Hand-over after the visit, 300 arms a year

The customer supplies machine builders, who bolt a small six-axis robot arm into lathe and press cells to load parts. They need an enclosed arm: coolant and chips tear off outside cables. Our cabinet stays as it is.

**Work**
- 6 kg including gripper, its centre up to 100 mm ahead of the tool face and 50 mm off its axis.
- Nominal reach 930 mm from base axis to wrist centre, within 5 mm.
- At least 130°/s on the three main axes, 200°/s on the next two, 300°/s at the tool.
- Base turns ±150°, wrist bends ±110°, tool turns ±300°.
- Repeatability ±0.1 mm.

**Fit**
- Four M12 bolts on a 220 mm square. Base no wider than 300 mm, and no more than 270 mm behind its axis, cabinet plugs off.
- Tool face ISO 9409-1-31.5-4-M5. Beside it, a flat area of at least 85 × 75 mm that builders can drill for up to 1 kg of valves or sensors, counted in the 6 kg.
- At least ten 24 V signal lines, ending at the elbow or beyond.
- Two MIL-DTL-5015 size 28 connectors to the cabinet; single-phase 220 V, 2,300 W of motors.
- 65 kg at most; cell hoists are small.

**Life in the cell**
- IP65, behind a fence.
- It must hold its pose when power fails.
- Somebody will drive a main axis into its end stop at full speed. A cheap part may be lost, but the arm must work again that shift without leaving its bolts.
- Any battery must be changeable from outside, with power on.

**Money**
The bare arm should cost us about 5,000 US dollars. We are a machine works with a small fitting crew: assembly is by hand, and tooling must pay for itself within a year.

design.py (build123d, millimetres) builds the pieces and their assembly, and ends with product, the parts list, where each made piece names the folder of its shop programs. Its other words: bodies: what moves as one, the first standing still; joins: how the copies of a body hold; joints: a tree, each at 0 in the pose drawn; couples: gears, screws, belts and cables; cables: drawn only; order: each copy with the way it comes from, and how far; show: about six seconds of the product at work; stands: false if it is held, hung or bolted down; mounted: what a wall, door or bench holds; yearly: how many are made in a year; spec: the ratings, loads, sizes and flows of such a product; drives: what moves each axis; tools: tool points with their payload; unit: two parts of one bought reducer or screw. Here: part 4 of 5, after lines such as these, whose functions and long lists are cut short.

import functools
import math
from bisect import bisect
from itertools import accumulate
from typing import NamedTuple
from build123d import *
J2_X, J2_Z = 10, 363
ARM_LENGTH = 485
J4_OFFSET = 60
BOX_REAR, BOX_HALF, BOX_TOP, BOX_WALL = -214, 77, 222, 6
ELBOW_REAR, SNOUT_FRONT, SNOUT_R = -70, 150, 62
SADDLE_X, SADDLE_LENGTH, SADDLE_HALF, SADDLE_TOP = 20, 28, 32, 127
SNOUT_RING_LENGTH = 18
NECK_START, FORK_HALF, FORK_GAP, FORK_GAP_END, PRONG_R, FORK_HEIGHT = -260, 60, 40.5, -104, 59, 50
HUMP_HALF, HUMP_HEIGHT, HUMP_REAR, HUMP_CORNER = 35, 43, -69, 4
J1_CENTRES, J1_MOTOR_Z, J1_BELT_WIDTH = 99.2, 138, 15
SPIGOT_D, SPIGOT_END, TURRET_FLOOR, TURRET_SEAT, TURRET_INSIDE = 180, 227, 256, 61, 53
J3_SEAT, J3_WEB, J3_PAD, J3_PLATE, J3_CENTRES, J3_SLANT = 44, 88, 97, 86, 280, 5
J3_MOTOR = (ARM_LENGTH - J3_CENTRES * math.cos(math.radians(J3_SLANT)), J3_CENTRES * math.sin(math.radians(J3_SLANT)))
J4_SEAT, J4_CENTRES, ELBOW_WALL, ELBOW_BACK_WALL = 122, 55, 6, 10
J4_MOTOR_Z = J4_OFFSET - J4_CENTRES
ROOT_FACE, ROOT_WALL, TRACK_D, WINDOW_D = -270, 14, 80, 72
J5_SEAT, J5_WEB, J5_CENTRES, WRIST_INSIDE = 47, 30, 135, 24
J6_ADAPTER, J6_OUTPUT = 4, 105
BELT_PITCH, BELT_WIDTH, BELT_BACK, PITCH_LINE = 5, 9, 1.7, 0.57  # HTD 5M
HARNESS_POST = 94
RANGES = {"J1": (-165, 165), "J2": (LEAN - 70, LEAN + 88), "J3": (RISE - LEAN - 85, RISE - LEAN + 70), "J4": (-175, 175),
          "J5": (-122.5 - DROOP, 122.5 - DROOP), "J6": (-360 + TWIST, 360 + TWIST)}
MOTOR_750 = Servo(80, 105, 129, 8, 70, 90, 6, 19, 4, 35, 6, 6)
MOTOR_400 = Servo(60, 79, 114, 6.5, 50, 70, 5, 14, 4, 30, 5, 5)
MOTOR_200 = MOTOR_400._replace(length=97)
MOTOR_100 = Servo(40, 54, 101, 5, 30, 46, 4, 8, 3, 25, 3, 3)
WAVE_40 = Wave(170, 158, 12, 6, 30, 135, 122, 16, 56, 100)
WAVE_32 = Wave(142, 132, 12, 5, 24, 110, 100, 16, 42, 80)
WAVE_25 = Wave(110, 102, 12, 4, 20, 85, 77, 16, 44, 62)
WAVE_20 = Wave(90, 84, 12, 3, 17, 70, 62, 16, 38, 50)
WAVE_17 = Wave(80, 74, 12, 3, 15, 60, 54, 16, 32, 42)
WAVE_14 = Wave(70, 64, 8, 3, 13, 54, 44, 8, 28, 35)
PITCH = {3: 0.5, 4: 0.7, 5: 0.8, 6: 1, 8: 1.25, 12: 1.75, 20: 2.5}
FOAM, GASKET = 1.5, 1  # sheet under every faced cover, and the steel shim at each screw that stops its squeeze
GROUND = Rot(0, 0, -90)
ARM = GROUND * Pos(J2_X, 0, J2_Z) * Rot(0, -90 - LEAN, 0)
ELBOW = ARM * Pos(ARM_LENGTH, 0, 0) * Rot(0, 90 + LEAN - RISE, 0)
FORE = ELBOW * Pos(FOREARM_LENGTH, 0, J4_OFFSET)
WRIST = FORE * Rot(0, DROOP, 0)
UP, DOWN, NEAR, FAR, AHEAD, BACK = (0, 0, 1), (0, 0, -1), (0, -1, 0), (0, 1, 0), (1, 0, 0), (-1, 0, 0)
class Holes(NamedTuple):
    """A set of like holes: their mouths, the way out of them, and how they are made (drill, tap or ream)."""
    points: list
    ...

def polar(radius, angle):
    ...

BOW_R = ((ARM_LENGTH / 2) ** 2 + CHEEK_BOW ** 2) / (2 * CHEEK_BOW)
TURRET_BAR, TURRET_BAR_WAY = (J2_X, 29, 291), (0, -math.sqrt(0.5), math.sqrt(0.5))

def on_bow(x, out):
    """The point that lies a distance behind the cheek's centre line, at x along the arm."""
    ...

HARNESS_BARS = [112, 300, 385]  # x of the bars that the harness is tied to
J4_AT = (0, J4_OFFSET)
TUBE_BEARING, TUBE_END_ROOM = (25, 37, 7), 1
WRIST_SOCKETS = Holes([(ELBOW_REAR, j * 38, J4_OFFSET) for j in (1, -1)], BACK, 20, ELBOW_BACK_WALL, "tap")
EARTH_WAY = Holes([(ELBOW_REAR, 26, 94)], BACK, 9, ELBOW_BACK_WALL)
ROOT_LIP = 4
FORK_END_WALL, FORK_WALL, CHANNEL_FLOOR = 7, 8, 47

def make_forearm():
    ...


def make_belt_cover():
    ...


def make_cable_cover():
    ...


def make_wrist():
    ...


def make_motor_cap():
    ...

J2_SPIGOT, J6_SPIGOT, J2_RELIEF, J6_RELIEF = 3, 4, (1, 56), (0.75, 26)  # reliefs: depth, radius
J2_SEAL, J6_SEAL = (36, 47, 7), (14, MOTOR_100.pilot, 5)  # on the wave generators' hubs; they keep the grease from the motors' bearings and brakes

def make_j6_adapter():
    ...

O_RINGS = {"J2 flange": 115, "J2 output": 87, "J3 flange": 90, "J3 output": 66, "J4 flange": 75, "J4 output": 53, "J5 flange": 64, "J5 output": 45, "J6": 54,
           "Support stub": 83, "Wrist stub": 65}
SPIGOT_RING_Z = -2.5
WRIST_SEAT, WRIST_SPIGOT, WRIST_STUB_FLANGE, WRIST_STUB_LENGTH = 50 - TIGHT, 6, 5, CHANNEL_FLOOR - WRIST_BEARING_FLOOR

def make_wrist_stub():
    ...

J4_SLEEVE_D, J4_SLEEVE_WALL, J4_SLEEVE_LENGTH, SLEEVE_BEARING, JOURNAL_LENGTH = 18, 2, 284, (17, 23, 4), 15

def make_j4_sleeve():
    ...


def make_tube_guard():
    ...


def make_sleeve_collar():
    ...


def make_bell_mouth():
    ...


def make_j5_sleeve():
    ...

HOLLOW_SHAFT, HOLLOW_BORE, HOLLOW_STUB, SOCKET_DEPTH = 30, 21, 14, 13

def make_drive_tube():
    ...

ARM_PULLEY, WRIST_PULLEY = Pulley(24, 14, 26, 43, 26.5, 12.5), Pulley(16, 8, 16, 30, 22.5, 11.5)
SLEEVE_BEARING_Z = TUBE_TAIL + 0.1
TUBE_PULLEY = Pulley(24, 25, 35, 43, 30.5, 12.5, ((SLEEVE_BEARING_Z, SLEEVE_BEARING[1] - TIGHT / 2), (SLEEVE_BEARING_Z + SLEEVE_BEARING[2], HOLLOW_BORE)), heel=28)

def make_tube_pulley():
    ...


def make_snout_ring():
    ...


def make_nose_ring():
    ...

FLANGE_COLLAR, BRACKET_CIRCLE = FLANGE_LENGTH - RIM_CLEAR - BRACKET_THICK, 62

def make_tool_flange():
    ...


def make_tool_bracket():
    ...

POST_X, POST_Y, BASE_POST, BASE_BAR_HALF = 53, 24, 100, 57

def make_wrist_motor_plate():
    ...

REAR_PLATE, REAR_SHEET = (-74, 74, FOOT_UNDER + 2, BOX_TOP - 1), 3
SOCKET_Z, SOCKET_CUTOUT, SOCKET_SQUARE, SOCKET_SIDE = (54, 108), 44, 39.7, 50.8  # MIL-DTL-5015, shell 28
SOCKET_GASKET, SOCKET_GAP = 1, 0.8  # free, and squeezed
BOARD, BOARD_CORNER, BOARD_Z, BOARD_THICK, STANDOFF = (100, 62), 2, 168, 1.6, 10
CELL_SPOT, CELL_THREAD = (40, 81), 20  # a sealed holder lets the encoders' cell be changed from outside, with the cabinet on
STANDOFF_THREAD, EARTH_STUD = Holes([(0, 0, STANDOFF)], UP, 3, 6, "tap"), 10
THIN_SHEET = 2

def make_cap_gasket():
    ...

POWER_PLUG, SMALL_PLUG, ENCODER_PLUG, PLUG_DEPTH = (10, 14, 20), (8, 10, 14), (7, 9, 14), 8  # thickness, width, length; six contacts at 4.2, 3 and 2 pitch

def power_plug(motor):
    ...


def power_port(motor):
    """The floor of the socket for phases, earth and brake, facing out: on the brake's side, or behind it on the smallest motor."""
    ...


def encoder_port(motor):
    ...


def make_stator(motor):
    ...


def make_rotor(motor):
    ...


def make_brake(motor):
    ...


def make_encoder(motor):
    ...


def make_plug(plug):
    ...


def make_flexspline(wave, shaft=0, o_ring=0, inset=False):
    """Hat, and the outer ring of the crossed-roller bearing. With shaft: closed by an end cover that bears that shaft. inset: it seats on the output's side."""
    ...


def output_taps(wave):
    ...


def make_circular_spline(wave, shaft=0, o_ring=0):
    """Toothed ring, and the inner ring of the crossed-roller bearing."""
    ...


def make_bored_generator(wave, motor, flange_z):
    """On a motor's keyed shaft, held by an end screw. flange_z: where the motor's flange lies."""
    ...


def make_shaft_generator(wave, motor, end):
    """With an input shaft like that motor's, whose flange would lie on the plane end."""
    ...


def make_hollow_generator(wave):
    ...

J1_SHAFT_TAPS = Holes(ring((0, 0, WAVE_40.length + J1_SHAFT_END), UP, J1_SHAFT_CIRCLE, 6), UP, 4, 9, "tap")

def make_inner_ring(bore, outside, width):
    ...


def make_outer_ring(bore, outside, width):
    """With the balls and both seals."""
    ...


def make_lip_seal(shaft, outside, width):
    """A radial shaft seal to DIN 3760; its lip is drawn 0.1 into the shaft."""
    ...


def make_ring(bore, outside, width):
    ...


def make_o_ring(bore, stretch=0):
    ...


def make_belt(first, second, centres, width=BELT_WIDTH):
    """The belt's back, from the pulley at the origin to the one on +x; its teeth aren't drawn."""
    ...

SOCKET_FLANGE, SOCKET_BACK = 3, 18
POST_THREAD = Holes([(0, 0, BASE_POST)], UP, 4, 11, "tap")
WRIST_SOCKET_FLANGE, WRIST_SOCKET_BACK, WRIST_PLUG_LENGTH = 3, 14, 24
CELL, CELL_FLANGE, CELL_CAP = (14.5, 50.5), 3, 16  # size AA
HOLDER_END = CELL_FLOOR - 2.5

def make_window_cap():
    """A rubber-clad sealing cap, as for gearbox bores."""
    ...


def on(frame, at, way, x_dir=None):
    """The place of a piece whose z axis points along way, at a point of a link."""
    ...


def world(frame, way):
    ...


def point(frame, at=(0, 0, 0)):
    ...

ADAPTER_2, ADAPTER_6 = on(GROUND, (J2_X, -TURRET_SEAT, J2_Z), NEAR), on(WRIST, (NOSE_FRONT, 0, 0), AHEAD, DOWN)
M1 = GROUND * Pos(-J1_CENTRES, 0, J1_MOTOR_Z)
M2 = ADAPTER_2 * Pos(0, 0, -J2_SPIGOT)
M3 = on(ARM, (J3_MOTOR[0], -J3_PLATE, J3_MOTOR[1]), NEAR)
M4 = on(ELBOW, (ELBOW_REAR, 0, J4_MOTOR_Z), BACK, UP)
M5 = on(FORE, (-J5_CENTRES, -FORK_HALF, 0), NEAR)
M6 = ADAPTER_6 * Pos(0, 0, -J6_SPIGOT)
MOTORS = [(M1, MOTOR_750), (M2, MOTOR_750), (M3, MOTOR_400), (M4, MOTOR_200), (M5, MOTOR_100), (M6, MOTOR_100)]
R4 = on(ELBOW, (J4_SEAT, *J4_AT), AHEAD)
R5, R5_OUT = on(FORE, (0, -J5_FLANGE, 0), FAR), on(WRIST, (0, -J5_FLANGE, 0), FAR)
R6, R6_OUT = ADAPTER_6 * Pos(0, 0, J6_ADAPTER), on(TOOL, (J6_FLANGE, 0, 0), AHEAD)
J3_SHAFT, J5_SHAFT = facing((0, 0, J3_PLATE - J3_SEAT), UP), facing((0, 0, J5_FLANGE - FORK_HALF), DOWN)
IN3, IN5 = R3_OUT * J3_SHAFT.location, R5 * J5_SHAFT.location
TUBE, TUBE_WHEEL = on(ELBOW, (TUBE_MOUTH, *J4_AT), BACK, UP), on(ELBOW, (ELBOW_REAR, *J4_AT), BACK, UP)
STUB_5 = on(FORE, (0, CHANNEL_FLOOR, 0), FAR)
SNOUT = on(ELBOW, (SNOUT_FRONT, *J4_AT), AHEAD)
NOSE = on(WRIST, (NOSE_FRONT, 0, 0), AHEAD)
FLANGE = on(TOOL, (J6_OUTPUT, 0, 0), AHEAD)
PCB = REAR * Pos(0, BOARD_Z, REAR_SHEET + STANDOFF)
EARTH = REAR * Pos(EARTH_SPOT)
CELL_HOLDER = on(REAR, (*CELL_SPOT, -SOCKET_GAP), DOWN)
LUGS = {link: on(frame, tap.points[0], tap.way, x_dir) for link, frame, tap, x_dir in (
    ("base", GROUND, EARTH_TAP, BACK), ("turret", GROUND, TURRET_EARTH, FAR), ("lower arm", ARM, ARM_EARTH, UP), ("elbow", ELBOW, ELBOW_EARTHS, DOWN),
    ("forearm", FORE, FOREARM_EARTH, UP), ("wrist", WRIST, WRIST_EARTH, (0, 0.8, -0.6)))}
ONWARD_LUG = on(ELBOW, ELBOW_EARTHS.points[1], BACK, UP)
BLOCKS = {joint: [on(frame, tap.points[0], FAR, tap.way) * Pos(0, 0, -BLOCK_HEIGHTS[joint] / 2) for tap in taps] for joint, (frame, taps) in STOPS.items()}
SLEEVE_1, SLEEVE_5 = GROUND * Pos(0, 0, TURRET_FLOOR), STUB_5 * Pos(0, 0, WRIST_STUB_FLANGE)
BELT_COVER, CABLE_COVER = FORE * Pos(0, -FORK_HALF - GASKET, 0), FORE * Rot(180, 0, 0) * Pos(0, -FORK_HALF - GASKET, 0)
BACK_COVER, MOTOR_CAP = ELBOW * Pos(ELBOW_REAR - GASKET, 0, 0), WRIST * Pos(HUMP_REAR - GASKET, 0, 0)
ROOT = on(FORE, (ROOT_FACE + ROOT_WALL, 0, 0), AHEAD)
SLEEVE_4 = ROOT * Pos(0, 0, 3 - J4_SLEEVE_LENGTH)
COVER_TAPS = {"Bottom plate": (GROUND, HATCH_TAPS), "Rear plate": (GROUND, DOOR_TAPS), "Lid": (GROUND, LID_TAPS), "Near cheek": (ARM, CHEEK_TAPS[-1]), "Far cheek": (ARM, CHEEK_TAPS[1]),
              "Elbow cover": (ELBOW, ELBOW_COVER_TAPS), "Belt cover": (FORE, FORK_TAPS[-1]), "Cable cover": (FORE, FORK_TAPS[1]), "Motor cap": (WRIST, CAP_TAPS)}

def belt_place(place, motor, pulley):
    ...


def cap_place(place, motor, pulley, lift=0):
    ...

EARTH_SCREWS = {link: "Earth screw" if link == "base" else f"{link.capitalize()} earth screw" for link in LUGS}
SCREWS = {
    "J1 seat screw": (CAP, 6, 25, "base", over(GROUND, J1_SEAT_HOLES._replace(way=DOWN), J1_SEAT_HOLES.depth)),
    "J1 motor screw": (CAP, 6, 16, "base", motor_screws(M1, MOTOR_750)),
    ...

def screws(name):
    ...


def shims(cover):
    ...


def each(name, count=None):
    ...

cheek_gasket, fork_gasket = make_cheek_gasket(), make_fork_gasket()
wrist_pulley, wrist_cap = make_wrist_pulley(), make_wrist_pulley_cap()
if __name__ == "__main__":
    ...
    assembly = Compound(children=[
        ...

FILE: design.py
        on(ELBOW, (ELBOW_REAR + 8, *J4_AT), AHEAD) * make_tube_guard(),  # Tube guard-1
        R4 * make_flexspline(WAVE_20, HOLLOW_SHAFT, O_RINGS["J4 flange"]),  # J4 flexspline-1
        R4 * make_circular_spline(WAVE_20, HOLLOW_SHAFT, O_RINGS["J4 output"]),  # J4 circular spline-1
        R4 * make_hollow_generator(WAVE_20),  # J4 wave generator-1
        R4 * Pos(0, 0, 0.6) * make_o_ring(O_RINGS["J4 flange"]),  # J4 flange O-ring-1
        R4 * Pos(0, 0, WAVE_20.length - 0.6) * make_o_ring(O_RINGS["J4 output"]),  # J4 output O-ring-1
        TUBE * make_drive_tube(),  # Drive tube-1
        TUBE_WHEEL * make_tube_pulley(),  # Tube pulley-1
        belt_place(M4, MOTOR_200, ARM_PULLEY) * make_belt(ARM_PULLEY, TUBE_PULLEY, J4_CENTRES),  # J4 belt-1
        TUBE_WHEEL * Pos(0, 0, -TUBE_BEARING[2]) * make_inner_ring(*TUBE_BEARING),  # Tube bearing inner ring-1
        TUBE_WHEEL * Pos(0, 0, -TUBE_BEARING[2]) * make_outer_ring(*TUBE_BEARING),  # Tube bearing outer ring-1
        TUBE_WHEEL * Pos(0, 0, SLEEVE_BEARING_Z) * make_inner_ring(*SLEEVE_BEARING),  # Sleeve bearing inner ring-1
        TUBE_WHEEL * Pos(0, 0, SLEEVE_BEARING_Z) * make_outer_ring(*SLEEVE_BEARING),  # Sleeve bearing outer ring-1
        SNOUT * make_snout_ring(),  # Snout ring-1
        SNOUT * Pos(0, 0, SNOUT_RING_LENGTH - 8) * make_lip_seal(TRACK_D, 95, 8),  # J4 seal-1
        FORE * make_forearm(),  # Forearm-1
        on(FORE, (NECK_START, 0, 0), BACK) * make_ring(TRACK_D - 0.04, TRACK_D + 0.5, NECK_START - ROOT_FACE + ROOT_LIP - 1),  # J4 wear sleeve-1
        ROOT * make_sleeve_collar(),  # Sleeve collar-1
        SLEEVE_4 * make_j4_sleeve(),  # J4 sleeve-1
        on(SLEEVE_4, (0, 0, 0), DOWN) * make_bell_mouth(),  # Bell mouth-1
        on(FORE, (FORK_GAP_END - FORK_END_WALL, 0, 0), AHEAD) * make_window_cap(),  # Window cap-1
        BELT_COVER * make_belt_cover(),  # Belt cover-1
        CABLE_COVER * make_cable_cover(),  # Cable cover-1
        *[on(FORE, (0, y, 0), NEAR) * fork_gasket for y in (-FORK_HALF, FORK_HALF + GASKET)],  # Fork gasket
        R5 * make_flexspline(WAVE_17, MOTOR_100.shaft + 3, O_RINGS["J5 flange"], inset=True),  # J5 flexspline-1
        R5_OUT * make_circular_spline(WAVE_17, MOTOR_100.shaft + 3, O_RINGS["J5 output"]),  # J5 circular spline-1
        R5 * make_shaft_generator(WAVE_17, MOTOR_100, J5_SHAFT),  # J5 wave generator-1
        R5 * Pos(0, 0, WAVE_17.flange - 0.6) * make_o_ring(O_RINGS["J5 flange"]),  # J5 flange O-ring-1
        R5 * Pos(0, 0, WAVE_17.length - 0.6) * make_o_ring(O_RINGS["J5 output"]),  # J5 output O-ring-1
        M5 * make_wrist_motor_plate(),  # Wrist motor plate-1
        *[place * Pos(0, 0, MOTOR_100.shoulder) * wrist_pulley for place in (M5, IN5)],  # Wrist pulley
        *[cap_place(place, MOTOR_100, WRIST_PULLEY) * wrist_cap for place in (M5, IN5)],  # Wrist pulley cap
        belt_place(M5, MOTOR_100, WRIST_PULLEY) * make_belt(WRIST_PULLEY, WRIST_PULLEY, J5_CENTRES),  # J5 belt-1
        STUB_5 * make_wrist_stub(),  # Wrist stub-1
        STUB_5 * Pos(0, 0, SPIGOT_RING_Z) * make_o_ring(O_RINGS["Wrist stub"], 0.3),  # Wrist stub O-ring-1
        SLEEVE_5 * make_j5_sleeve(),  # J5 sleeve-1
        STUB_5 * Pos(0, 0, -WRIST_STUB_LENGTH) * make_inner_ring(50, 65, 7),  # Wrist bearing inner ring-1
        STUB_5 * Pos(0, 0, -WRIST_STUB_LENGTH) * make_outer_ring(50, 65, 7),  # Wrist bearing outer ring-1
        STUB_5 * Pos(0, 0, 7.4 - WRIST_STUB_LENGTH) * make_lip_seal(50, 65, 4),  # J5 seal-1
        WRIST * make_wrist(),  # Wrist-1
        MOTOR_CAP * make_motor_cap(),  # Motor cap-1
        on(MOTOR_CAP, (0, 0, 0), AHEAD) * make_cap_gasket(),  # Cap gasket-1
        ADAPTER_6 * make_j6_adapter(),  # J6 adapter-1
        on(R6, (0, 0, -J6_RELIEF[0]), DOWN) * make_lip_seal(*J6_SEAL),  # J6 motor seal-1
        R6 * make_flexspline(WAVE_14, o_ring=O_RINGS["J6"]),  # J6 flexspline-1
        R6_OUT * make_circular_spline(WAVE_14),  # J6 circular spline-1
        R6 * make_bored_generator(WAVE_14, MOTOR_100, -J6_ADAPTER - J6_SPIGOT),  # J6 wave generator-1
        R6 * Pos(0, 0, 0.6) * make_o_ring(O_RINGS["J6"]),  # J6 O-ring-1
        NOSE * make_nose_ring(),  # Nose ring-1
        FLANGE * make_tool_flange(),  # Tool flange-1
        FLANGE * Pos(0, 0, FLANGE_COLLAR) * make_tool_bracket(),  # Tool bracket-1
        *[place * make_stator(MOTOR_750) for place in (M1, M2)],  # Servo 750 stator
        *[place * make_rotor(MOTOR_750) for place in (M1, M2)],  # Servo 750 rotor
        *[place * make_brake(MOTOR_750) for place in (M1, M2)],  # Servo 750 brake
        *[place * make_encoder(MOTOR_750) for place in (M1, M2)],  # Servo 750 encoder
        M3 * make_stator(MOTOR_400),  # Servo 400 stator-1
        M3 * make_rotor(MOTOR_400),  # Servo 400 rotor-1
        M3 * make_brake(MOTOR_400),  # Servo 400 brake-1
        M3 * make_encoder(MOTOR_400),  # Servo 400 encoder-1
        M4 * make_stator(MOTOR_200),  # Servo 200 stator-1
        M4 * make_rotor(MOTOR_200),  # Servo 200 rotor-1
        M4 * make_brake(MOTOR_200),  # Servo 200 brake-1
        M4 * make_encoder(MOTOR_200),  # Servo 200 encoder-1
        *[place * make_stator(MOTOR_100) for place in (M5, M6)],  # Servo 100 stator
        *[place * make_rotor(MOTOR_100) for place in (M5, M6)],  # Servo 100 rotor
        *[place * make_brake(MOTOR_100) for place in (M5, M6)],  # Servo 100 brake
        *[place * make_encoder(MOTOR_100) for place in (M5, M6)],  # Servo 100 encoder
        *[place * power_port(motor).location * make_plug(POWER_PLUG) for place, motor in MOTORS[:2]],  # Power plug
        *[place * power_port(motor).location * make_plug(SMALL_PLUG) for place, motor in MOTORS[2:]],  # Small power plug
        *[place * encoder_port(motor).location * make_plug(ENCODER_PLUG) for place, motor in MOTORS],  # Encoder plug
        *shims("Bottom plate"),  # Bottom plate shim
        *shims("Rear plate"),  # Rear plate shim
        *shims("Lid"),  # Lid shim
        *shims("Near cheek"),  # Near cheek shim
        *shims("Far cheek"),  # Far cheek shim
        *shims("Elbow cover"),  # Elbow cover shim
        *shims("Belt cover"),  # Belt cover shim
        *shims("Cable cover"),  # Cable cover shim
        *shims("Motor cap"),  # Motor cap shim
        *screws("J1 seat screw"),  # J1 seat screw
        *screws("J1 motor screw"),  # J1 motor screw
        *screws("J1 plate screw"),  # J1 plate screw
        *screws("J1 pulley set screw"),  # J1 pulley set screw
        *screws("J1 input pulley screw"),  # J1 input pulley screw
        *screws("J1 sleeve screw"),  # J1 sleeve screw
        *screws("Turret screw"),  # Turret screw
        *screws("Turret bar screw"),  # Turret bar screw
        *screws("Earth screw"),  # Earth screw
        *screws("Turret earth screw"),  # Turret earth screw
        *screws("Lower arm earth screw"),  # Lower arm earth screw
        *screws("Elbow earth screw"),  # Elbow earth screw
        *screws("Onward earth screw"),  # Onward earth screw
        *screws("Forearm earth screw"),  # Forearm earth screw
        *screws("Wrist earth screw"),  # Wrist earth screw
        *screws("Base bar screw"),  # Base bar screw
        *screws("Bottom plate screw"),  # Bottom plate screw
        *screws("Rear plate screw"),  # Rear plate screw
        *screws("Socket screw"),  # Socket screw
        *screws("Board screw"),  # Board screw
        *screws("J2 motor screw"),  # J2 motor screw
        *screws("J2 shaft screw"),  # J2 shaft screw
        *screws("J2 flange screw"),  # J2 flange screw
        *screws("J2 output screw"),  # J2 output screw
        *screws("J2 stub screw"),  # J2 stub screw
        *screws("J2 stop screw"),  # J2 stop screw
        *screws("Lid screw"),  # Lid screw
        *screws("Bridge screw"),  # Bridge screw
        *screws("J3 motor screw"),  # J3 motor screw
        *screws("J3 plate screw"),  # J3 plate screw
        *screws("J3 motor pulley screw"),  # J3 motor pulley screw
        *screws("J3 input pulley screw"),  # J3 input pulley screw
        *screws("J3 flange screw"),  # J3 flange screw
        *screws("J3 output screw"),  # J3 output screw
        *screws("J3 stub screw"),  # J3 stub screw
        *screws("J3 stop screw"),  # J3 stop screw
        *screws("Harness bar screw"),  # Harness bar screw
        *screws("Near cheek screw"),  # Near cheek screw
        *screws("Far cheek screw"),  # Far cheek screw
        *screws("J4 motor screw"),  # J4 motor screw
        *screws("J4 plate screw"),  # J4 plate screw
        *screws("J4 motor pulley screw"),  # J4 motor pulley screw
        *screws("Tube set screw"),  # Tube set screw
        *screws("Pulley set screw"),  # Pulley set screw
        *screws("J4 flange screw"),  # J4 flange screw
        *screws("J4 output screw"),  # J4 output screw
        *screws("Collar screw"),  # Collar screw
        *screws("Collar set screw"),  # Collar set screw
        *screws("J5 sleeve screw"),  # J5 sleeve screw
        *screws("Snout screw"),  # Snout screw
        *screws("Elbow cover screw"),  # Elbow cover screw
        *screws("J5 motor screw"),  # J5 motor screw
        *screws("J5 plate screw"),  # J5 plate screw
        *screws("J5 motor pulley screw"),  # J5 motor pulley screw
        *screws("J5 input pulley screw"),  # J5 input pulley screw
        *screws("J5 flange screw"),  # J5 flange screw
        *screws("J5 output screw"),  # J5 output screw
        *screws("J5 stub screw"),  # J5 stub screw
        *screws("Belt cover screw"),  # Belt cover screw
        *screws("Cable cover screw"),  # Cable cover screw
        *screws("J6 motor screw"),  # J6 motor screw
        *screws("J6 shaft screw"),  # J6 shaft screw
        *screws("Nose screw"),  # Nose screw
        *screws("Motor cap screw"),  # Motor cap screw
        *screws("J6 output screw"),  # J6 output screw
        *screws("Bracket screw"),  # Bracket screw
    ])


# ================================================================ harness

# Nylon ties hold the leads to the five bars, to the tube guard and to the motors' cases; the ties aren't drawn
# The leads are threaded with their contacts crimped on, and these are then pushed into the motors' plugs.
# They are laid through J1 and tied to the turret's bar before the J2 drive shuts that bar in; stub and lower arm then pass over their loose ends.
# All are torsion cable for 360 degrees a metre, loosely laid. At J1, J4 and J5 a free loop lies between the ties:
#   J1 from the base's bar to the turret's, 0.53 m or more for 165 degrees; J4 from the plugs to the J5 motor, 0.64 m for 175; J5 from that motor to the J6 motor, 0.46 m for 122.5.
# Each lead: diameter, and its place (x, y) in the round bundle through J1.
LEADS = {"J2 power": (6.5, (-12, -5)), "J3 power": (6, (3, -4)), "J4 power": (5, (-6, -12)), "J5 power": (5, (-4, -5)), "J6 power": (5, (1, -12)), "Earth": (3, (9, -8)),
         "User signals": (5, (-4, 4)), "J2 encoder": (4.5, (-12, 5)), "J3 encoder": (4.5, (12, 2)), "J4 encoder": (4.5, (8, 10)), "J5 encoder": (4.5, (1, 12)), "J6 encoder": (4.5, (3, 4))}
LINKS = {"base": GROUND, "turret": GROUND, "lower arm": ARM, "elbow": ELBOW, "forearm": FORE, "wrist": WRIST}


def side_by_side(*names):
    """The lane of each lead in a flat run, from its middle."""
    ends = list(accumulate(LEADS[name][0] + 0.3 for name in names))
    return {name: end - (LEADS[name][0] + 0.3 + ends[-1]) / 2 for name, end in zip(names, ends)}


BASE_LANES = side_by_side("J2 power", "J4 power", "J6 power", "Earth", "J5 power", "J3 power", "J6 encoder", "User signals", "J3 encoder", "J2 encoder", "J4 encoder", "J5 encoder")
ARM_LANES = side_by_side("J4 power", "J5 power", "User signals", "J6 power", "J3 power", "J5 encoder", "J6 encoder", "Earth", "J4 encoder", "J3 encoder")
# Beyond the elbow's plugs the leads are thinner, and fill 37% of the J4 sleeve. Their places (y, z) in it, and in the bundle through J5:
WRIST_LEAD = 4
SLEEVE_SPOTS = {"J5 power": (2.1, -2.6), "J6 power": (2.1, 1.5), "J5 encoder": (-2.1, -2.6), "J6 encoder": (-2.1, 1.5), "Earth": (0, 4.4)}
WRIST_SPOTS = {"J6 power": (0.8, -2), "J6 encoder": (0.8, 2), "Earth": (-2.1, 0)}
# The free loops: the middle of the bundle, and its heading. That of J1 winds up round the front of the column, that of J4 lies in the forearm's bay,
# and that of J5 winds in under the cable cover, to pass the sleeve on the axis.
J1_LOOP = [((32, -64, 52), (1, 0, 0.1)), ((78, -18, 62), (0, 1, 0.15)), ((78, 18, 68), (0, 1, 0.2)), ((32, 64, 83), (-1, 0, 0.2)), ((0, 32, 95), (0, -1, 0.15)), ((0, 0, 132), UP)]
J4_LOOP = [((-248, 0, 0), AHEAD), ((-204, 12, -18), (1, 0.1, -0.5)), ((-174, -14, -22), (0, -1, 0.2)), ((-201, -41, -6), (-1, 0, 0.5)), ((-228, -14, 14), (0, 1, 0.3))]
J5_LOOP = [((-140, 38, 19), (1, 0.6, 0)), ((-95, 57, 14), (1, 0.1, -0.1)), ((-46, 60, 14), (1, 0, 0.3)), ((0, 61, 37), AHEAD), ((34, 61, 0), (-0.2, 0, -1)),
           ((-10, 61, -34), (-1, 0.1, 0.8)), ((-9, 55, -4), (1.5, -1.1, 1)), ((0, 38, 0), NEAR)]
SOCKET_X = BOX_REAR - GASKET - REAR_SHEET - SOCKET_GAP + SOCKET_BACK
BOARD_PLUGS = [(-35 + 14 * k, -22) for k in range(6)]  # encoder connectors on the battery board
BOARD_TRUNK, BOARD_CELL = (0, -7), (-30, 20)


def via(link, at, way):
    return [link, point(LINKS[link], at), world(LINKS[link], Vector(way).normalized())]


def plugged(link, axis, kind):
    """The last point of a lead: the back of its plug."""
    place, motor = MOTORS[axis - 1]
    port, plug = (power_port(motor), power_plug(motor)) if kind == "power" else (encoder_port(motor), ENCODER_PLUG)
    return [link, point(place * port.location, (0, 0, plug[2])), world(place * port.location, DOWN)]


def at_board(spot, way=UP):
    return ["base", point(PCB, (*spot, BOARD_THICK + 2)), world(PCB, way)]


def at_lug(link, way, place=None):
    """The mouth of an earth lug's barrel; way: FAR into it, NEAR out of it."""
    place = place or LUGS[link]
    return [link, point(place, (0, -15, 2.3)), world(place, way)]


def bundled(link, loop, spot, normal=UP):
    """A lead's points along a loop. spot: how far it lies to the left of the bundle's middle, and above it, seen from the normal's side."""
    out = []
    for at, heading in loop:
        way = Vector(heading).normalized()
        if abs(way.dot(Vector(normal))) < 0.99:
            left = Vector(normal).cross(way).normalized()
        out.append(via(link, Vector(at) + left * spot[0] + way.cross(left) * spot[1], way))
    return out


def base_lane(name):
    """The side of the J1 motor that a lead passes, and its column and row there."""
    rank = list(BASE_LANES).index(name)
    return (-1 if rank < 6 else 1), *divmod(min(rank, 11 - rank), 2)


def on_base_bar(name):
    hand, column, row = base_lane(name)
    return Vector(POST_X - J1_CENTRES, hand * (BASE_BAR_HALF - 5 - 6.5 * column), J1_MOTOR_Z - BASE_POST + 3.3 + 6 * row)


def from_rear(name):
    """From the rear plate to the base's bar, by a service loop beside the J1 motor that lets the plate stand 70 off."""
    hand, column, row = base_lane(name)
    y, out = hand * (62 - 7 * column), 7 * row - 3.5
    if "encoder" in name:
        start = BOARD_PLUGS[int(name[1]) - 1]
        way = [at_board(start), via("base", (-176, (start[0] + y) / 2, 134 + out), (0.5, (y - start[0]) / 20, -0.5))]
    elif hand > 0:
        way = [via("base", (SOCKET_X, 10, SOCKET_Z[1]), AHEAD), via("base", (-177, 30, 113), (0.5, 1, 0.3))]
    else:
        a, b = 9 - 7 * column, 2 * out
        way = [via("base", (SOCKET_X, a, SOCKET_Z[0] + b), AHEAD), via("base", (-174 - out, a - 23, SOCKET_Z[0] + b + 5), (0.1, -1, 0.3)), via("base", (-175 - out, y, 95), (0, -0.1, 1))]
    return way + [via("base", (-150, y, 120 + out), AHEAD), via("base", (out - 124, y, 94), DOWN), via("base", (out - 124, y, 73), DOWN), via("base", (-96, y, 45 + out), AHEAD),
                  via("base", on_base_bar(name), AHEAD)]


def through_j1(name):
    """The signal leads cross in front of the motor to join the power leads; all then wind up into the sleeve."""
    tie, spot = on_base_bar(name), LEADS[name][1]
    across = [via("base", (tie.X + tie.Y - 18, y, tie.Z + up), (0, -1, 0.15)) for y, up in ((18, 3), (-18, 9))] if tie.Y > 0 else []
    return across + bundled("base", J1_LOOP, spot) + [via("turret", (*spot, TURRET_FLOOR - 4), UP)]


def through_j2(name):
    """Over the turret's bar, between the J2 encoder and the stub, and on to the arm's first bar."""
    d, lane = LEADS[name][0], ARM_LANES[name]
    out = Vector(math.sin(lane / 33), 0, -math.cos(lane / 33))
    return [via("turret", Vector(TURRET_BAR) + Vector(TURRET_BAR_WAY) * (THIN_SHEET + d / 2 + 0.5) + Vector(lane, 0, 0), (0, 1, 1)),
            via("turret", (J2_X + lane, 45, J2_Z - 46), (0, 1, 1.1 + abs(lane) / 16)), via("turret", Vector(J2_X, 69, J2_Z) + out * 31.5, Vector(FAR) - out * 0.15),
            via("lower arm", (4, 106, lane * 0.9 + 3), (1, 1, -0.3)), via("lower arm", (40, 116, lane + 5), (1, -0.1, 0.1)), on_bar(name, 0)]


def on_bar(name, k):
    x = HARNESS_BARS[k]
    return via("lower arm", (x, HARNESS_POST + THIN_SHEET + LEADS[name][0] / 2, on_bow(x, 0)[1] + ARM_LANES[name]), (1, 0, (ARM_LENGTH / 2 - x) / BOW_R))


def through_j3(name):
    lane = ARM_LANES[name]
    return [on_bar(name, 1), on_bar(name, 2), via("lower arm", (ARM_LENGTH - 36, 116, lane + 2), (1, 0, -0.1)), via("lower arm", (ARM_LENGTH - 4, 86, lane), (0.1, -1, 0))]


def route(name):
    """From the rear box through every joint up to the lead's own; a lead of the wrist ends at its socket in the elbow."""
    way, power = from_rear(name) + through_j1(name), "power" in name
    if name == "J2 power":
        return way + [via("turret", (-34, -22, 300), (-0.4, -0.6, 1)), via("turret", (-35.5, -40, 341), UP), via("turret", (-35.5, -18, J2_Z), FAR), plugged("turret", 2, "power")]
    if name == "J2 encoder":
        return way + [via("turret", (-38, 22, 295), (-0.5, 0.5, 0.8)), via("turret", (-50, 44, 343), (0, 0.3, 1)), via("turret", (-32, 49.5, J2_Z), AHEAD), plugged("turret", 2, "encoder")]
    way, lane = way + through_j2(name), ARM_LANES[name]
    if name[:2] == "J3":
        x = J3_MOTOR[0] + power * power_port(MOTOR_400).origin.X
        return way + [via("lower arm", (x - 26, 100, J3_MOTOR[1] + lane), AHEAD), via("lower arm", (x, 70, J3_MOTOR[1] + lane * 0.5), (0, -1, -0.02 * lane)), plugged("lower arm", 3, name[3:])]
    way += through_j3(name)
    if name == "J4 power":
        return way + [via("elbow", (22, 50, -8), (0.35, -1, -0.35)), via("elbow", (36, 18, -28), (0, -1, -0.15)), via("elbow", (16, 0, -29.5), BACK), plugged("elbow", 4, "power")]
    if name == "J4 encoder":
        return way + [via("elbow", (10, 52, 0), (1, -0.5, 0.1)), via("elbow", (52, 18, J4_MOTOR_Z), NEAR), plugged("elbow", 4, "encoder")]
    if name == "User signals":
        return way + [via("elbow", (10, 48, 18), (0.1, -1, 0.8)), via("elbow", (18, 21, 62), (0, -0.4, 1)), via("elbow", (SADDLE_X, 0, SADDLE_TOP - 16), UP)]
    (a, b), y, back = SLEEVE_SPOTS[name], WRIST_SOCKETS.points[not power][1], ELBOW_REAR + WRIST_SOCKET_BACK
    way.append(via("elbow", (-lane - 2, 49, 17), (-0.2, -1, 1)))
    if power:
        return way + [via("elbow", (-28, y, 51 + b), (-1, 0, 0.7)), via("elbow", (back, y, J4_OFFSET + b), BACK)]
    return way + [via("elbow", (b - 8, 24, 60), (0, -0.3, 1)), via("elbow", (b - 10, 0, 80), NEAR), via("elbow", (-30, y + 6, 67 + b), (-1, -0.6, -0.5)), via("elbow", (back, y, J4_OFFSET + b), BACK)]


BELL_X = ELBOW_REAR - 39  # where the leads begin to turn, in the rear bell mouth


def through_j4(name):
    a, b = SLEEVE_SPOTS[name]
    return [via("elbow", (BELL_X, a, J4_OFFSET + b), AHEAD), *bundled("forearm", J4_LOOP, (a, b))]


def through_j5(name):
    """Down the axis, and back along the J6 encoder, clear of the sleeve's end."""
    way, bend = bundled("forearm", J5_LOOP, WRIST_SPOTS[name], FAR), 17.5
    x, y, z = (WRIST.inverse() * Pos(*way[-1][1])).position
    return way + [via("wrist", (out - bend, y - down, z), (-down, -out, 0)) for angle in (30, 90) for out, down in [polar(bend + x, angle)]]

def wrist_route(name):
    """From a plug under the elbow cover, through the J4 sleeve, to a motor of the wrist."""
    power = "power" in name
    (a, b), y = SLEEVE_SPOTS[name], WRIST_SOCKETS.points[not power][1]
    way = [via("elbow", (x, y, J4_OFFSET + b), BACK) for x in (ELBOW_REAR - WRIST_SOCKET_FLANGE - WRIST_PLUG_LENGTH, BELL_X)]
    way += [via("elbow", (BELL_X - abs(y - a) / 2, (y + a) / 2, J4_OFFSET + b), (0, -y, 0)), *through_j4(name)]
    if name == "J5 power":
        return way + [via("forearm", (-200, 28, 10), (0.8, 1, -0.4)), via("forearm", (-173, 47, 1), (1, 0, -0.1)), plugged("forearm", 5, "power")]
    if name == "J5 encoder":
        return way + [via("forearm", (-194, 36, 12), (1, 1, -0.3)), via("forearm", (-J5_CENTRES - 16, 63, 1), (1, 0, -0.1)), plugged("forearm", 5, "encoder")]
    way += [via("forearm", (-196 - a, 20 + a, 21), (1, 0.3, 0)), *through_j5(name)]
    if power:
        return way + [via("wrist", (-48, 18, -6), (-1, -0.1, -0.1)), via("wrist", (-64, 9, 7), (0, -0.55, 1)), via("wrist", (-48, 0, 19.5), AHEAD), plugged("wrist", 6, "power")]
    return way + [via("wrist", (-49, 19, 23), (-1, -0.15, 0.4)), via("wrist", (-67, 7, 13), (0, -0.6, -1)), via("wrist", (-50, 0, -1), (1, 0, 0.1)), plugged("wrist", 6, "encoder")]


# The earth wire runs from the power socket to the wrist, and is doubled into a lug on each link. On the elbow each run has its own lug, so that the J4 belt comes free.
EARTH_RUNS = [
    [via("base", (SOCKET_X, -12, SOCKET_Z[0] - 13), AHEAD), via("base", (-188, -26, 40), (0, -1, -0.1)), via("base", (-204, -42, 46), (-1, -0.2, 0.9)), at_lug("base", FAR, EARTH)],
    [*from_rear("Earth"), via("base", (-22, -58, 78), (0.1, -0.4, 1)), via("base", (-13, -81, 158), UP), at_lug("base", FAR)],
    [at_lug("base", NEAR), via("base", (-7, -81, 158), DOWN), via("base", (-2, -66, 76), (0.1, 0.2, -1)), *through_j1("Earth"), via("turret", (20, -18, 284), (1, -0.65, 0.1)),
     via("turret", (38, -32, 272), (0, -1, -0.9)), at_lug("turret", FAR)],
    [at_lug("turret", NEAR), via("turret", (42, -24, 266), FAR), *through_j2("Earth"), via("lower arm", (129, 98, 52), (0.2, 0, 1)), at_lug("lower arm", FAR)],
    [at_lug("lower arm", NEAR), via("lower arm", (134, 106, 70), (-0.1, 1, -0.1)), via("lower arm", (147, 118, 67), (1, -0.15, -0.15)), *through_j3("Earth"),
     via("elbow", (-20, 48, 20), (-0.2, -1, 1)), via("elbow", (-40, 28, 76), (-0.5, -0.1, 1)), via("elbow", EARTH_WAY.points[0], BACK),
     via("elbow", (ELBOW_REAR - 11, 13, 94), (0.2, -1, 0)), at_lug("elbow", FAR)],
    [at_lug("elbow", NEAR, ONWARD_LUG), via("elbow", (ELBOW_REAR - 15, -4, 88), (-1, 0, 0.4)), via("elbow", (BELL_X, -1, 93), BACK), via("elbow", (BELL_X - 14, 0, 79), DOWN),
     *through_j4("Earth"), via("forearm", (-194, 36, 14), (0.7, 1, -0.4)), via("forearm", (-180, 58, 20), (0, 0.8, 1)), at_lug("forearm", FAR)],
    [at_lug("forearm", NEAR), via("forearm", (-179, 60, 24), (-0.1, -0.55, -1)), via("forearm", (-166, 41, 17), (1, -0.45, 0.2)), *through_j5("Earth"),
     via("wrist", (-48, 20, -4), (-1, 0, -0.15)), via("wrist", (HUMP_REAR + 4, 18, -8), (-1, -0.4, -0.5)), at_lug("wrist", FAR)],
]


def eased(through):
    """Adds a point in the middle of each sharp bend within a link, so that it runs as an arc."""
    out = through[:1]
    for (link, *start), (onto, *end) in zip(through, through[1:]):
        a, u, b, v = map(Vector, start + end)
        if link == onto and u.get_angle(v) > 30:
            reach = (b - a).length / 3 / math.cos(math.radians(u.get_angle(v) / 4)) ** 2
            out.append([link, point(Pos(), (a + b) / 2 + (u - v) * (3 * reach / 8)), world(Pos(), (b - a - (u + v) * (reach / 2)).normalized())])
        out.append([onto, *end])
    return out


def cable(d, through, colour="black rubber"):
    return {"d": d, "finish": colour, "through": eased(eased(through))}


def lead(name, d, through):
    return cable(d, through, "orange rubber" if "power" in name else "black rubber")


CABLES = [
    cable(6.5, [via("base", (SOCKET_X, 11, SOCKET_Z[0]), AHEAD), via("base", (-178, 16, 76), (0, 0.1, 1)), via("base", (-183, 15, 100), (-0.1, -0.15, 1)),
                via("base", (-164, 4, 122), (1, -0.4, 0)), via("base", (-143, -3, 99), (0, 0.1, -1)), plugged("base", 1, "power")], "orange rubber"),
    cable(4.5, [at_board(BOARD_PLUGS[0]), via("base", (-180, -30, 165), (0.1, 0, 1)), via("base", (-165, -26, 179), (1, 0.3, 0)), via("base", (-151, -21, 161), (-0.2, 0, -1)),
                via("base", (-164, -14, 60), (-0.1, 0.1, -1)), via("base", (-148, -1, 31), (1, 0.35, -0.1)), plugged("base", 1, "encoder")]),
    cable(7, [via("base", (SOCKET_X, -4, SOCKET_Z[1] + 4), AHEAD), via("base", (-176, -2, 136), UP), at_board(BOARD_TRUNK, DOWN)]),
    cable(3, [["base", point(CELL_HOLDER, (0, 0, HOLDER_END)), world(CELL_HOLDER, DOWN)], via("base", (-152, 28, 96), (-0.7, -0.7, 1)), via("base", (-156, 16, 160), (-0.2, -0.55, 1)),
              at_board(BOARD_CELL, DOWN)], "red rubber"),
    *[cable(3, run, "green rubber") for run in EARTH_RUNS],
    *[lead(name, d, route(name)) for name, (d, _) in LEADS.items() if name != "Earth"],
    *[lead(name, WRIST_LEAD, wrist_route(name)) for name in SLEEVE_SPOTS if name != "Earth"],
]


# ================================================================ product

BLUE, CASTING, BAR = "#1474f0 paint", "aluminium A356", "aluminium 6061-T6"


def made(material, finish, *names):
    return {name: {"folder": name.lower().replace(" ", "_"), "material": material, "finish": finish} for name in names}


def threads(*sets):
    return [{"male": False, "d": h.d, "pitch": PITCH[h.d], "from": list(p), "to": list(Vector(p) - Vector(h.way) * h.depth)} for h in sets for p in h.points]


def end_thread(motor, plane=Plane.XY):
    return threads(Holes([tuple(plane.from_local_coords((0, 0, motor.tip)))], tuple(plane.z_dir), motor.end_screw, 2.6 * motor.end_screw))


def bought(what, material, finish, grams, **more):
    return {"bought": what, "material": material, "finish": finish, "grams": grams, **more}


def servo(watts, motor, grams, torque):
    what = f"AC servo motor {watts} W 220 V, 3000 rpm (5000 at most), {torque} N m, frame {motor.frame}, with 24 V brake and 17-bit absolute encoder"
    return {f"Servo {watts} stator": bought(what, "aluminium", "black paint", round(0.52 * grams)),
            f"Servo {watts} rotor": bought(what, "steel", "steel", round(0.22 * grams), threads=end_thread(motor)),
            f"Servo {watts} brake": bought(what, "steel", "dark grey paint", round(0.21 * grams)),
            f"Servo {watts} encoder": bought(what, "PBT", "red plastic", round(0.05 * grams))}


def strain_wave(axis, wave, size, ratio, grams, kind="hat type", **generator):
    what = f"strain wave reducer, {kind}, size {size}, {ratio}:1, with crossed-roller bearing"
    return {f"{axis} flexspline": bought(what, "steel", "steel", round(0.42 * grams)),
            f"{axis} circular spline": bought(what, "steel", "steel", round(0.38 * grams), threads=threads(output_taps(wave))),
            f"{axis} wave generator": bought(what, "steel", "blackened steel", round(0.2 * grams), **generator)}


def bearing(name, what, grams):
    return {f"{name} bearing inner ring": bought(what, "steel", "steel", round(0.35 * grams)), f"{name} bearing outer ring": bought(what, "steel", "steel", round(0.65 * grams))}


def seal(sizes, grams):
    return bought(f"radial shaft seal {sizes} NBR", "rubber NBR", "black rubber", grams)


def motor_parts(axis):
    """Stator, brake, encoder and rotor of an axis's motor."""
    watts, number = [(750, 1), (750, 2), (400, 1), (200, 1), (100, 1), (100, 2)][axis - 1]
    return [f"Servo {watts} {part}-{number}" for part in ("stator", "brake", "encoder", "rotor")]


def plugs(axis):
    return [f"Power plug-{axis}" if axis < 3 else f"Small power plug-{axis - 2}", f"Encoder plug-{axis}"]


def wave_parts(axis):
    return [f"J{axis} {part}-1" for part in ("flexspline", "circular spline", "wave generator")]


def one(*names):
    return [name if name.rpartition("-")[2].isdigit() else f"{name}-1" for name in names]


def male(d, pitch, start, end):
    return {"male": True, "d": d, "pitch": pitch, "from": [0, 0, start], "to": [0, 0, end]}


def female(d, pitch, start, end):
    return {**male(d, pitch, start, end), "male": False}


PIECES = {
    **made(CASTING, BLUE, "Pedestal", "Turret", "Lower arm", "Drive cheek", "Near cheek cover", "Far cheek cover", "Elbow", "Elbow cover", "Forearm",
           "Belt cover", "Cable cover", "Wrist", "Motor cap"),
    **made(BAR, BLUE, "Snout ring", "Nose ring"),
    **made("aluminium 5052-H32", BLUE, "Turret lid"),
    **made(BAR, "aluminium", "J2 adapter", "J6 adapter", "Arm motor plate", "Wrist motor plate", "Arm pulley", "Wrist pulley", "Tube pulley",
           "J1 motor plate", "J1 motor pulley", "J1 input pulley", "Tube guard"),
    **made("aluminium 5052-H32", "aluminium", "Arm pulley cap", "Wrist pulley cap", "J1 pulley cap"),
    **made(BAR, "black paint", "Tool bracket"),
    **made("steel C45", "nickel", "Support stub", "Wrist stub"), **made("steel C45", "steel", "Drive tube"), **made("structural steel S355", "zinc steel", "Stop pin"),
    **made("stainless steel 303", "stainless steel", "Tool flange"),
    **made("acetal (POM)", "white plastic", "J1 sleeve", "J4 sleeve", "J5 sleeve", "Sleeve collar", "Bell mouth", "Stub liner", "J2 stop block", "J3 stop block"),
    **made("steel DC01", "black paint", "Rear plate"),
    **made("galvanised steel DX51D", "zinc steel", "Bottom plate", "Harness bar", "Base bar"),
    **made("foam", BLUE.replace("paint", "rubber"), "Cheek gasket", "Fork gasket", "Cap gasket"),
    **made("foam", "black rubber", "Lid gasket", "Elbow gasket", "Rear gasket", "Bottom gasket"),
    **made("FR4", "green plastic", "Battery board"),
    **servo(750, MOTOR_750, 2900, 2.39), **servo(400, MOTOR_400, 1500, 1.27), **servo(200, MOTOR_200, 1150, 0.64), **servo(100, MOTOR_100, 620, 0.32),
    **strain_wave("J1", WAVE_40, 40, 80, 5400, "hat type, hollow shaft, sealed and greased for life", threads=threads(J1_SHAFT_TAPS)),
    **strain_wave("J2", WAVE_32, 32, 160, 3100), **strain_wave("J3", WAVE_25, 25, 120, 1700, threads=end_thread(MOTOR_400, J3_SHAFT)),
    **strain_wave("J4", WAVE_20, 20, 80, 1100), **strain_wave("J5", WAVE_17, 17, 80, 660, threads=end_thread(MOTOR_100, J5_SHAFT)),
    **strain_wave("J6", WAVE_14, 14, 50, 410, "hat type, with an Oldham coupling in its wave generator"),
    **bearing("Cheek", "ball bearing 6916-2RS C3, 80 x 110 x 16", 390), **bearing("Wrist", "ball bearing 6810-2RS C3, 50 x 65 x 7", 52),
    **bearing("Tube", "ball bearing 6805-2RS, 25 x 37 x 7", 22), **bearing("Sleeve", "ball bearing 6703-2Z, 17 x 23 x 4", 4),
    "J1 seal": seal("180 x 200 x 8", 64), "J2 motor seal": seal("36 x 47 x 7", 8), "J6 motor seal": seal("14 x 30 x 5", 4),
    "Cheek seal": seal("85 x 110 x 8", 42), "J4 seal": seal("80 x 95 x 8", 24), "J5 seal": seal("50 x 65 x 4", 8),
    **{f"{seat} O-ring": {"bought": f"ORING {bore}x1.5"} for seat, bore in O_RINGS.items()},
    **{f"{axis} belt": bought(f"toothed belt HTD {2 * centres + BELT_PITCH * pulley.teeth}-5M-9", "rubber CR", "black rubber", grams)
       for axis, centres, pulley, grams in (("J3", J3_CENTRES, ARM_PULLEY, 24), ("J4", J4_CENTRES, ARM_PULLEY, 8), ("J5", J5_CENTRES, WRIST_PULLEY, 12))},
    "J1 belt": bought("toothed belt HTD 400-5M-15", "rubber CR", "black rubber", 23),
    "Window cap": bought("sealing cap 72 x 7 NBR", "rubber NBR", "black rubber", 25),
    "J1 bumper": bought("urethane bush 20 x 26 x 12, 90 Shore A", "TPU", "black rubber", 3),
    **{f"{axis} wear sleeve": bought(f"stainless wear sleeve for a seal's shaft of {d}", "stainless steel", "stainless steel", grams) for axis, d, grams in (("J1", SPIGOT_D, 11), ("J4", TRACK_D, 7))},
    **{f"{cover} shim": bought(f"shim ring DIN 988 {d} x {2 * d} x 1", "stainless steel", "stainless steel", round(0.018 * d * d, 2)) for cover in COVER_TAPS for d in [SCREWS[f"{cover} screw"][1]]},
    "Lid shim": bought("spacer washer 4 x 8 x 2", "stainless steel", "stainless steel", 0.6),
    "Harness post": bought("hexagon spacer M4 x 100, male and female", "steel", "zinc steel", 32, threads=[male(4, 0.7, 0, -6), *threads(POST_THREAD)]),
    "Wrist socket": bought("M20 push-pull panel socket for power, 12 contacts, 7 A 400 V", "brass", "nickel", 25, threads=[male(20, 1.5, 0, -9)]),
    "Wrist signal socket": bought("M20 push-pull panel socket for signals, keyed apart, 12 contacts, shielded, 50 V", "brass", "nickel", 25, threads=[male(20, 1.5, 0, -9)]),
    "Wrist plug": bought("keyed push-pull plug for power, with cable clamp, 12 contacts, 7 A 400 V", "brass", "nickel", 30),
    "Wrist signal plug": bought("keyed push-pull plug for signals, with screen clamp, 12 contacts, 50 V", "brass", "nickel", 30),
    "Cell holder": bought("sealed panel holder for one AA cell, M20 x 1", "PA6", "black plastic", 8, threads=[male(CELL_THREAD, 1, 0, -12), female(CELL_CAP, 1, CELL_FLANGE, -CELL_FLANGE - 1.5)]),
    "Cell holder nut": bought("panel nut M20 x 1", "PA6", "black plastic", 1, threads=[female(CELL_THREAD, 1, 0, 4)]),
    "Cell cap": bought("sealed screw cap M16 x 1 of the holder, with contact spring", "PA6", "black plastic", 4, threads=[male(CELL_CAP, 1, CELL_FLANGE, -CELL_FLANGE)]),
    "Cell holder gasket": bought("sealing washer for M20, neoprene 1 mm", "rubber CR", "black rubber", 0.3),
    "Cell cap gasket": bought("sealing washer for M16, neoprene 1 mm", "rubber CR", "black rubber", 0.2),
    "Encoder cell": bought("primary cell ER14505, size AA, 3.6 V 2.4 Ah", "steel", "purple paint", 18),
    "Bridge dowel": {"bought": "ISO2338 6x16"},
    "Standoff": bought("weld stud with inside thread ISO 13918 IT M3 x 5 x 10", "steel", "steel", 1.3, threads=threads(STANDOFF_THREAD)),
    "Earth stud": bought("weld stud ISO 13918 PT M4 x 10", "steel", "steel", 1, threads=[male(4, 0.7, 0, EARTH_STUD)]),
    "Earth nut": {"bought": "ISO4032 M4"}, "Earth lug": bought("crimp ring terminal M4, for one or two wires of 1.5 mm2", "copper", "tin", 1),
    "Power socket": bought("flanged receptacle MIL-DTL-5015 size 28, 37 contacts, earth leading, 13 A 250 V", "aluminium", "dark green paint", 95),
    "Signal socket": bought("flanged receptacle MIL-DTL-5015 size 28, 37 contacts, keyed W, shielded", "aluminium", "dark green paint", 95),
    "Socket gasket": bought("flange gasket for MIL-DTL-5015 size 28, neoprene 1 mm", "rubber CR", "black rubber", 1),
    "User socket": bought("M12 panel socket, 12 contacts, 30 V 1.5 A", "brass", "nickel", 12, threads=[male(12, 1, 0, -9)]),
    "Power plug": bought("keyed servo plug, 6 contacts at 4.2 pitch for phases, earth and brake, 13 A 600 V", "PA6", "black plastic", 3),
    "Small power plug": bought("keyed servo plug, 6 contacts at 3 pitch for phases, earth and brake, 8.5 A 600 V", "PA6", "black plastic", 2),
    "Encoder plug": bought("keyed encoder plug, 6 contacts and screen", "PA6", "black plastic", 2),
    **{name: {"bought": f"{kind} M{d}x{length}"} for name, (kind, d, length, *_) in SCREWS.items()},
}
for name in ("Bracket screw", "Near cheek screw", "Far cheek screw", "Snout screw", "Nose screw"):
    PIECES[name]["finish"] = "blackened steel"
for name in ("Lid screw", "Belt cover screw", "Cable cover screw"):
    PIECES[name]["finish"] = BLUE

BODIES = {
    "base": one("Pedestal"),
    "J1 rotor": one(motor_parts(1)[3], "J1 motor pulley"),
    "J1 input": one("J1 wave generator", "J1 input pulley", "J1 pulley cap"),
    "turret": one("Turret", "J1 flexspline", "J1 sleeve", "Turret lid", "Lid gasket", "J2 adapter", "J2 flexspline", "J2 flange O-ring", "Support stub-1",
                  "Support stub O-ring-1", "Cheek bearing inner ring-1", "Stub liner-1", "Harness bar-4", *each("J2 stop block", 2), "J2 motor seal", "J1 wear sleeve", *motor_parts(2)[:3], *plugs(2)),
    "J2 rotor": one(motor_parts(2)[3], "J2 wave generator"),
    "lower arm": one("Lower arm", "Drive cheek", "Near cheek cover", "Far cheek cover", "J2 circular spline", "J2 output O-ring", "J3 circular spline", "Arm motor plate-1", "J3 belt",
                     "J3 output O-ring", *each("Cheek gasket", 2), *each("Cheek bearing outer ring", 2), *each("Cheek seal", 2), *each("Bridge dowel", 2), *each("Harness bar", 3),
                     *motor_parts(3)[:3], *plugs(3)),
    "J3 rotor": one(motor_parts(3)[3], "Arm pulley-1", "Arm pulley cap-1"),
    "J3 input": one("J3 wave generator", "Arm pulley-2", "Arm pulley cap-2"),
    "elbow": one("Elbow", "Elbow cover", "Elbow gasket", "User socket", "J3 flexspline", "Support stub-2", "Cheek bearing inner ring-2", "Stub liner-2", "Tube guard", "J4 flexspline",
                 "J3 flange O-ring", "Support stub O-ring-2", "J4 flange O-ring", "Arm motor plate-2", "J4 belt", "Tube bearing outer ring", "Snout ring", "J4 seal",
                 "Wrist socket", "Wrist plug", "Wrist signal socket", "Wrist signal plug", *each("J3 stop block", 2), *motor_parts(4)[:3], *plugs(4)),
    "J4 rotor": one(motor_parts(4)[3], "Arm pulley-3", "Arm pulley cap-3"),
    "J4 input": one("J4 wave generator", "Drive tube", "Tube pulley", "Tube bearing inner ring", "Sleeve bearing outer ring"),
    "forearm": one("Forearm", "J4 circular spline", "Sleeve collar", "J4 sleeve", "Bell mouth", "Window cap", "Belt cover", "Cable cover", *each("Fork gasket", 2), "J5 flexspline",
                   "J4 output O-ring", "J5 flange O-ring", "Wrist stub O-ring", "Wrist motor plate", "J5 belt", "Wrist stub", "J5 sleeve", "Wrist bearing inner ring",
                   "J4 wear sleeve", "Sleeve bearing inner ring", *motor_parts(5)[:3], *plugs(5)),
    "J5 rotor": one(motor_parts(5)[3], "Wrist pulley-1", "Wrist pulley cap-1"),
    "J5 input": one("J5 wave generator", "Wrist pulley-2", "Wrist pulley cap-2"),
    "wrist": one("Wrist", "J5 circular spline", "Wrist bearing outer ring", "J5 seal", "Motor cap", "Cap gasket", "J6 adapter", "J6 flexspline", "J6 O-ring", "Nose ring",
                 "J5 output O-ring", "J6 motor seal", *motor_parts(6)[:3], *plugs(6)),
    "J6 rotor": one(motor_parts(6)[3], "J6 wave generator"),
    "flange": one("Tool flange", "J6 circular spline", "Tool bracket"),
}
for name, (*_, link, _) in SCREWS.items():
    BODIES[link] += each(name)
LUG_COPIES = each("Earth lug", len(LUGS) + 2)[1:]
EARTH_LUGS = dict(zip(LUGS, LUG_COPIES))
for link, lug in zip([*LUGS, "elbow"], LUG_COPIES):
    BODIES[link].append(lug)
for cover in COVER_TAPS:
    BODIES[SCREWS[f"{cover} screw"][3]] += each(f"{cover} shim")


def hinge(name, parent, child, frame, axis, at=(0, 0, 0)):
    return {"name": name, "type": "hinge", "on": parent, "moves": child, "at": point(frame, at), "axis": world(frame, axis), **({"range": list(RANGES[name])} if name in RANGES else {})}


def put(names, frame=None, way=None, travel=40):
    return {"put": one(*names) if not names[0].startswith("@") else names, **({"from": world(frame, way), "travel": travel} if way else {})}


def drive_in(name, travel=None):
    """The steps that run a set of screws in, or lay their shims, one for each direction."""
    ways, (_, _, length, _, places) = {}, SCREWS[name.replace("shim", "screw")]
    for copy, place in zip(each(name), places):
        ways.setdefault(tuple(world(place, UP)), []).append(copy)
    return [{"put": copies, "from": list(way), "travel": travel or length + 20} for way, copies in ways.items()]


def group(name, steps, frame, way, travel):
    return [{"group": name, "steps": steps}, put([f"@{name}"], frame, way, travel)]


def motor_steps(axis):
    place, motor = MOTORS[axis - 1]
    return [put(motor_parts(axis)), put(plugs(axis)[:1], place * power_port(motor).location, UP), put(plugs(axis)[1:], place * encoder_port(motor).location, UP)]


def belted_motor(axis, plate, pulley):
    """A motor on its slotted plate, with its pulley, set into its link."""
    place = MOTORS[axis - 1][0]
    return [*group(f"J{axis} motor", [*motor_steps(axis), put([plate], place, UP), *drive_in(f"J{axis} motor screw", 120), put([pulley], place, UP)], place, UP, 180),
            *drive_in(f"J{axis} plate screw", 60)]


def support_stub(k, frame):
    return group(f"support stub {k}", [put([f"Support stub-{k}"]), put([f"Support stub O-ring-{k}"], frame, NEAR), put([f"Stub liner-{k}"], frame, FAR)], frame, FAR, 70)


def earthed(link, travel=40):
    return [put([EARTH_LUGS[link]], LUGS[link], UP, travel), *drive_in(EARTH_SCREWS[link], travel)]


def stop_blocks(joint):
    return [*[put([copy], place, AHEAD) for copy, place in zip(each(f"{joint} stop block", 2), BLOCKS[joint])], *drive_in(f"{joint} stop screw", 50)]


def covered(gasket_copy, cover, screw, frame, way):
    return [put([gasket_copy], frame, way, 80), *drive_in(screw.replace("screw", "shim")), put([cover], frame, way, 80), *drive_in(screw)]


ORDER = [
    put(["Pedestal"]), put(["Stop pin"], GROUND, UP, 60), put(["J1 bumper"], GROUND, UP), put(["J1 seal"], GROUND, UP),
    *group("turret", [put(["Turret"]), *stop_blocks("J2"), put(["J1 wear sleeve"], GROUND, DOWN), put(wave_parts(1), GROUND, DOWN), *drive_in("Turret screw")], GROUND, UP, 90),
    *drive_in("J1 seat screw", 210), put(["J1 input pulley"], GROUND, DOWN, 190), put(["J1 belt"], GROUND, DOWN, 180), put(["J1 pulley cap"], GROUND, DOWN, 170),
    *drive_in("J1 input pulley screw", 200),
    *group("J1 motor", [*motor_steps(1), put(["J1 motor pulley"], GROUND, UP), *drive_in("J1 pulley set screw"), put(["J1 motor plate"], GROUND, UP, 50), *drive_in("J1 motor screw", 150)],
           GROUND, DOWN, 200),
    *drive_in("J1 plate screw", 170), *earthed("base", 190), put(each("Harness post", 2), GROUND, DOWN, 190), put(["Base bar"], GROUND, DOWN, 100), *drive_in("Base bar screw", 100),
    put(["J1 sleeve"], GROUND, UP, 320), *drive_in("J1 sleeve screw", 200), *earthed("turret", 190),
    put(["Harness bar-4"], GROUND, TURRET_BAR_WAY, 200), *drive_in("Turret bar screw", 200),
    *group("J2 drive", [*motor_steps(2), put(["J2 adapter"], M2, UP, 60), *drive_in("J2 motor screw", 150), put(["J2 motor seal"], M2, UP, 60), put(["J2 flange O-ring"], M2, UP, 60),
                        put(wave_parts(2), M2, UP, 60), *drive_in("J2 shaft screw")], M2, UP, 200),
    *drive_in("J2 flange screw"), *support_stub(1, GROUND), *drive_in("J2 stub screw", 60),
    *covered("Lid gasket", "Turret lid", "Lid screw", GROUND, UP),
    *group("lower arm", [put(["Lower arm"]), put([f"Cheek bearing {part} ring-1" for part in ("outer", "inner")], ARM, NEAR, 180),
                         put([f"Cheek bearing {part} ring-2" for part in ("outer", "inner")], ARM, NEAR, 180), put(each("Cheek seal", 2), ARM, NEAR, 180),
                         put(each("Bridge dowel", 2), ARM, NEAR), put(each("Harness bar", 3), ARM, FAR),
                         *drive_in("Harness bar screw", 50), *earthed("lower arm")], ARM, FAR, 220),
    *group("elbow", [put(["Elbow"]), *stop_blocks("J3"), put(["Tube guard"], ELBOW, BACK, 180), *support_stub(2, ELBOW), *drive_in("J3 stub screw", 60), put(["J3 flange O-ring"], ELBOW, NEAR),
                     put(wave_parts(3), ELBOW, NEAR, 50), *drive_in("J3 flange screw", 70), put(["User socket"], ELBOW, UP), put(["Wrist socket", "Wrist signal socket"], ELBOW, BACK),
                     *earthed("elbow")], ARM, NEAR, 240),
    put(["J2 output O-ring", "J3 output O-ring"], ARM, NEAR), put(["Drive cheek"], ARM, NEAR, 70),
    *drive_in("Bridge screw", 80), *drive_in("J2 output screw"), *drive_in("J3 output screw", 60),
    put(["Arm pulley-2"], ARM, NEAR, 50), *belted_motor(3, "Arm motor plate-1", "Arm pulley-1"), put(["J3 belt"], ARM, NEAR),
    put(["Arm pulley cap-1", "Arm pulley cap-2"], ARM, NEAR), *drive_in("J3 motor pulley screw"), *drive_in("J3 input pulley screw"),
    *group("J4 reducer", [put(wave_parts(4)), put(["Drive tube"], ELBOW, BACK), *drive_in("Tube set screw"), put(["J4 flange O-ring"], ELBOW, BACK, 240)], ELBOW, AHEAD, 280),
    *drive_in("J4 flange screw", 60), put(["J4 output O-ring"], ELBOW, AHEAD),
    *group("snout", [put(["Snout ring"]), put(["J4 seal"], ELBOW, AHEAD)], ELBOW, AHEAD, 40), *drive_in("Snout screw"),
    *group("forearm", [put(["Forearm"]), put(["J4 wear sleeve"], FORE, BACK)], FORE, AHEAD, 40), *drive_in("J4 output screw", 350),
    *group("J4 sleeve", [put(["Sleeve collar"]), put(["J4 sleeve"], FORE, BACK), *drive_in("Collar set screw")], FORE, AHEAD, 620), *drive_in("Collar screw", 350),
    put(["Window cap"], FORE, AHEAD, 190), *earthed("forearm"), put(["Tube bearing outer ring", "Tube bearing inner ring"], ELBOW, BACK, 50),
    *group("tube pulley", [put(["Tube pulley"]), put(["Sleeve bearing outer ring", "Sleeve bearing inner ring"], ELBOW, AHEAD, 50)], ELBOW, BACK, 50),
    *drive_in("Pulley set screw"), put(["Bell mouth"], ELBOW, BACK), *belted_motor(4, "Arm motor plate-2", "Arm pulley-3"), put(["J4 belt"], ELBOW, BACK),
    put(["Arm pulley cap-3"], ELBOW, BACK), *drive_in("J4 motor pulley screw"), put(["Wrist plug", "Wrist signal plug"], ELBOW, BACK),
    put(LUG_COPIES[-1:], ELBOW, BACK), *drive_in("Onward earth screw", 50),
    put(["Wrist"], FORE, AHEAD, 160), put(["J5 flange O-ring", "J5 output O-ring"], FORE, NEAR, 50), put(wave_parts(5), FORE, NEAR, 50),
    *drive_in("J5 flange screw"), *drive_in("J5 output screw", 110),
    put(["Wrist bearing outer ring", "Wrist bearing inner ring"], FORE, FAR, 50), put(["J5 seal"], FORE, FAR, 50),
    *group("wrist stub", [put(["Wrist stub"]), put(["Wrist stub O-ring"], FORE, NEAR), put(["J5 sleeve"], FORE, FAR), *drive_in("J5 sleeve screw")], FORE, FAR, 50), *drive_in("J5 stub screw"),
    put(["Wrist pulley-2"], FORE, NEAR), *belted_motor(5, "Wrist motor plate", "Wrist pulley-1"), put(["J5 belt"], FORE, NEAR),
    put(each("Wrist pulley cap", 2), FORE, NEAR), *drive_in("J5 motor pulley screw"), *drive_in("J5 input pulley screw"),
    *group("J6 drive", [*motor_steps(6), put(["J6 adapter"], M6, UP), *drive_in("J6 motor screw", 120), put(["J6 motor seal"], M6, UP), put(["J6 O-ring"], M6, UP), put(wave_parts(6), M6, UP),
                        *drive_in("J6 shaft screw")], M6, UP, 140),
    put(["Nose ring"], M6, UP, 50), *drive_in("Nose screw"), put(["Tool flange"], M6, UP), *drive_in("J6 output screw"), put(["Tool bracket"], M6, UP), *drive_in("Bracket screw"),
    *earthed("wrist"), *covered("Cap gasket", "Motor cap", "Motor cap screw", WRIST, BACK),
    *covered("Fork gasket-1", "Belt cover", "Belt cover screw", FORE, NEAR), *covered("Fork gasket-2", "Cable cover", "Cable cover screw", FORE, FAR),
    *covered("Elbow gasket", "Elbow cover", "Elbow cover screw", ELBOW, BACK),
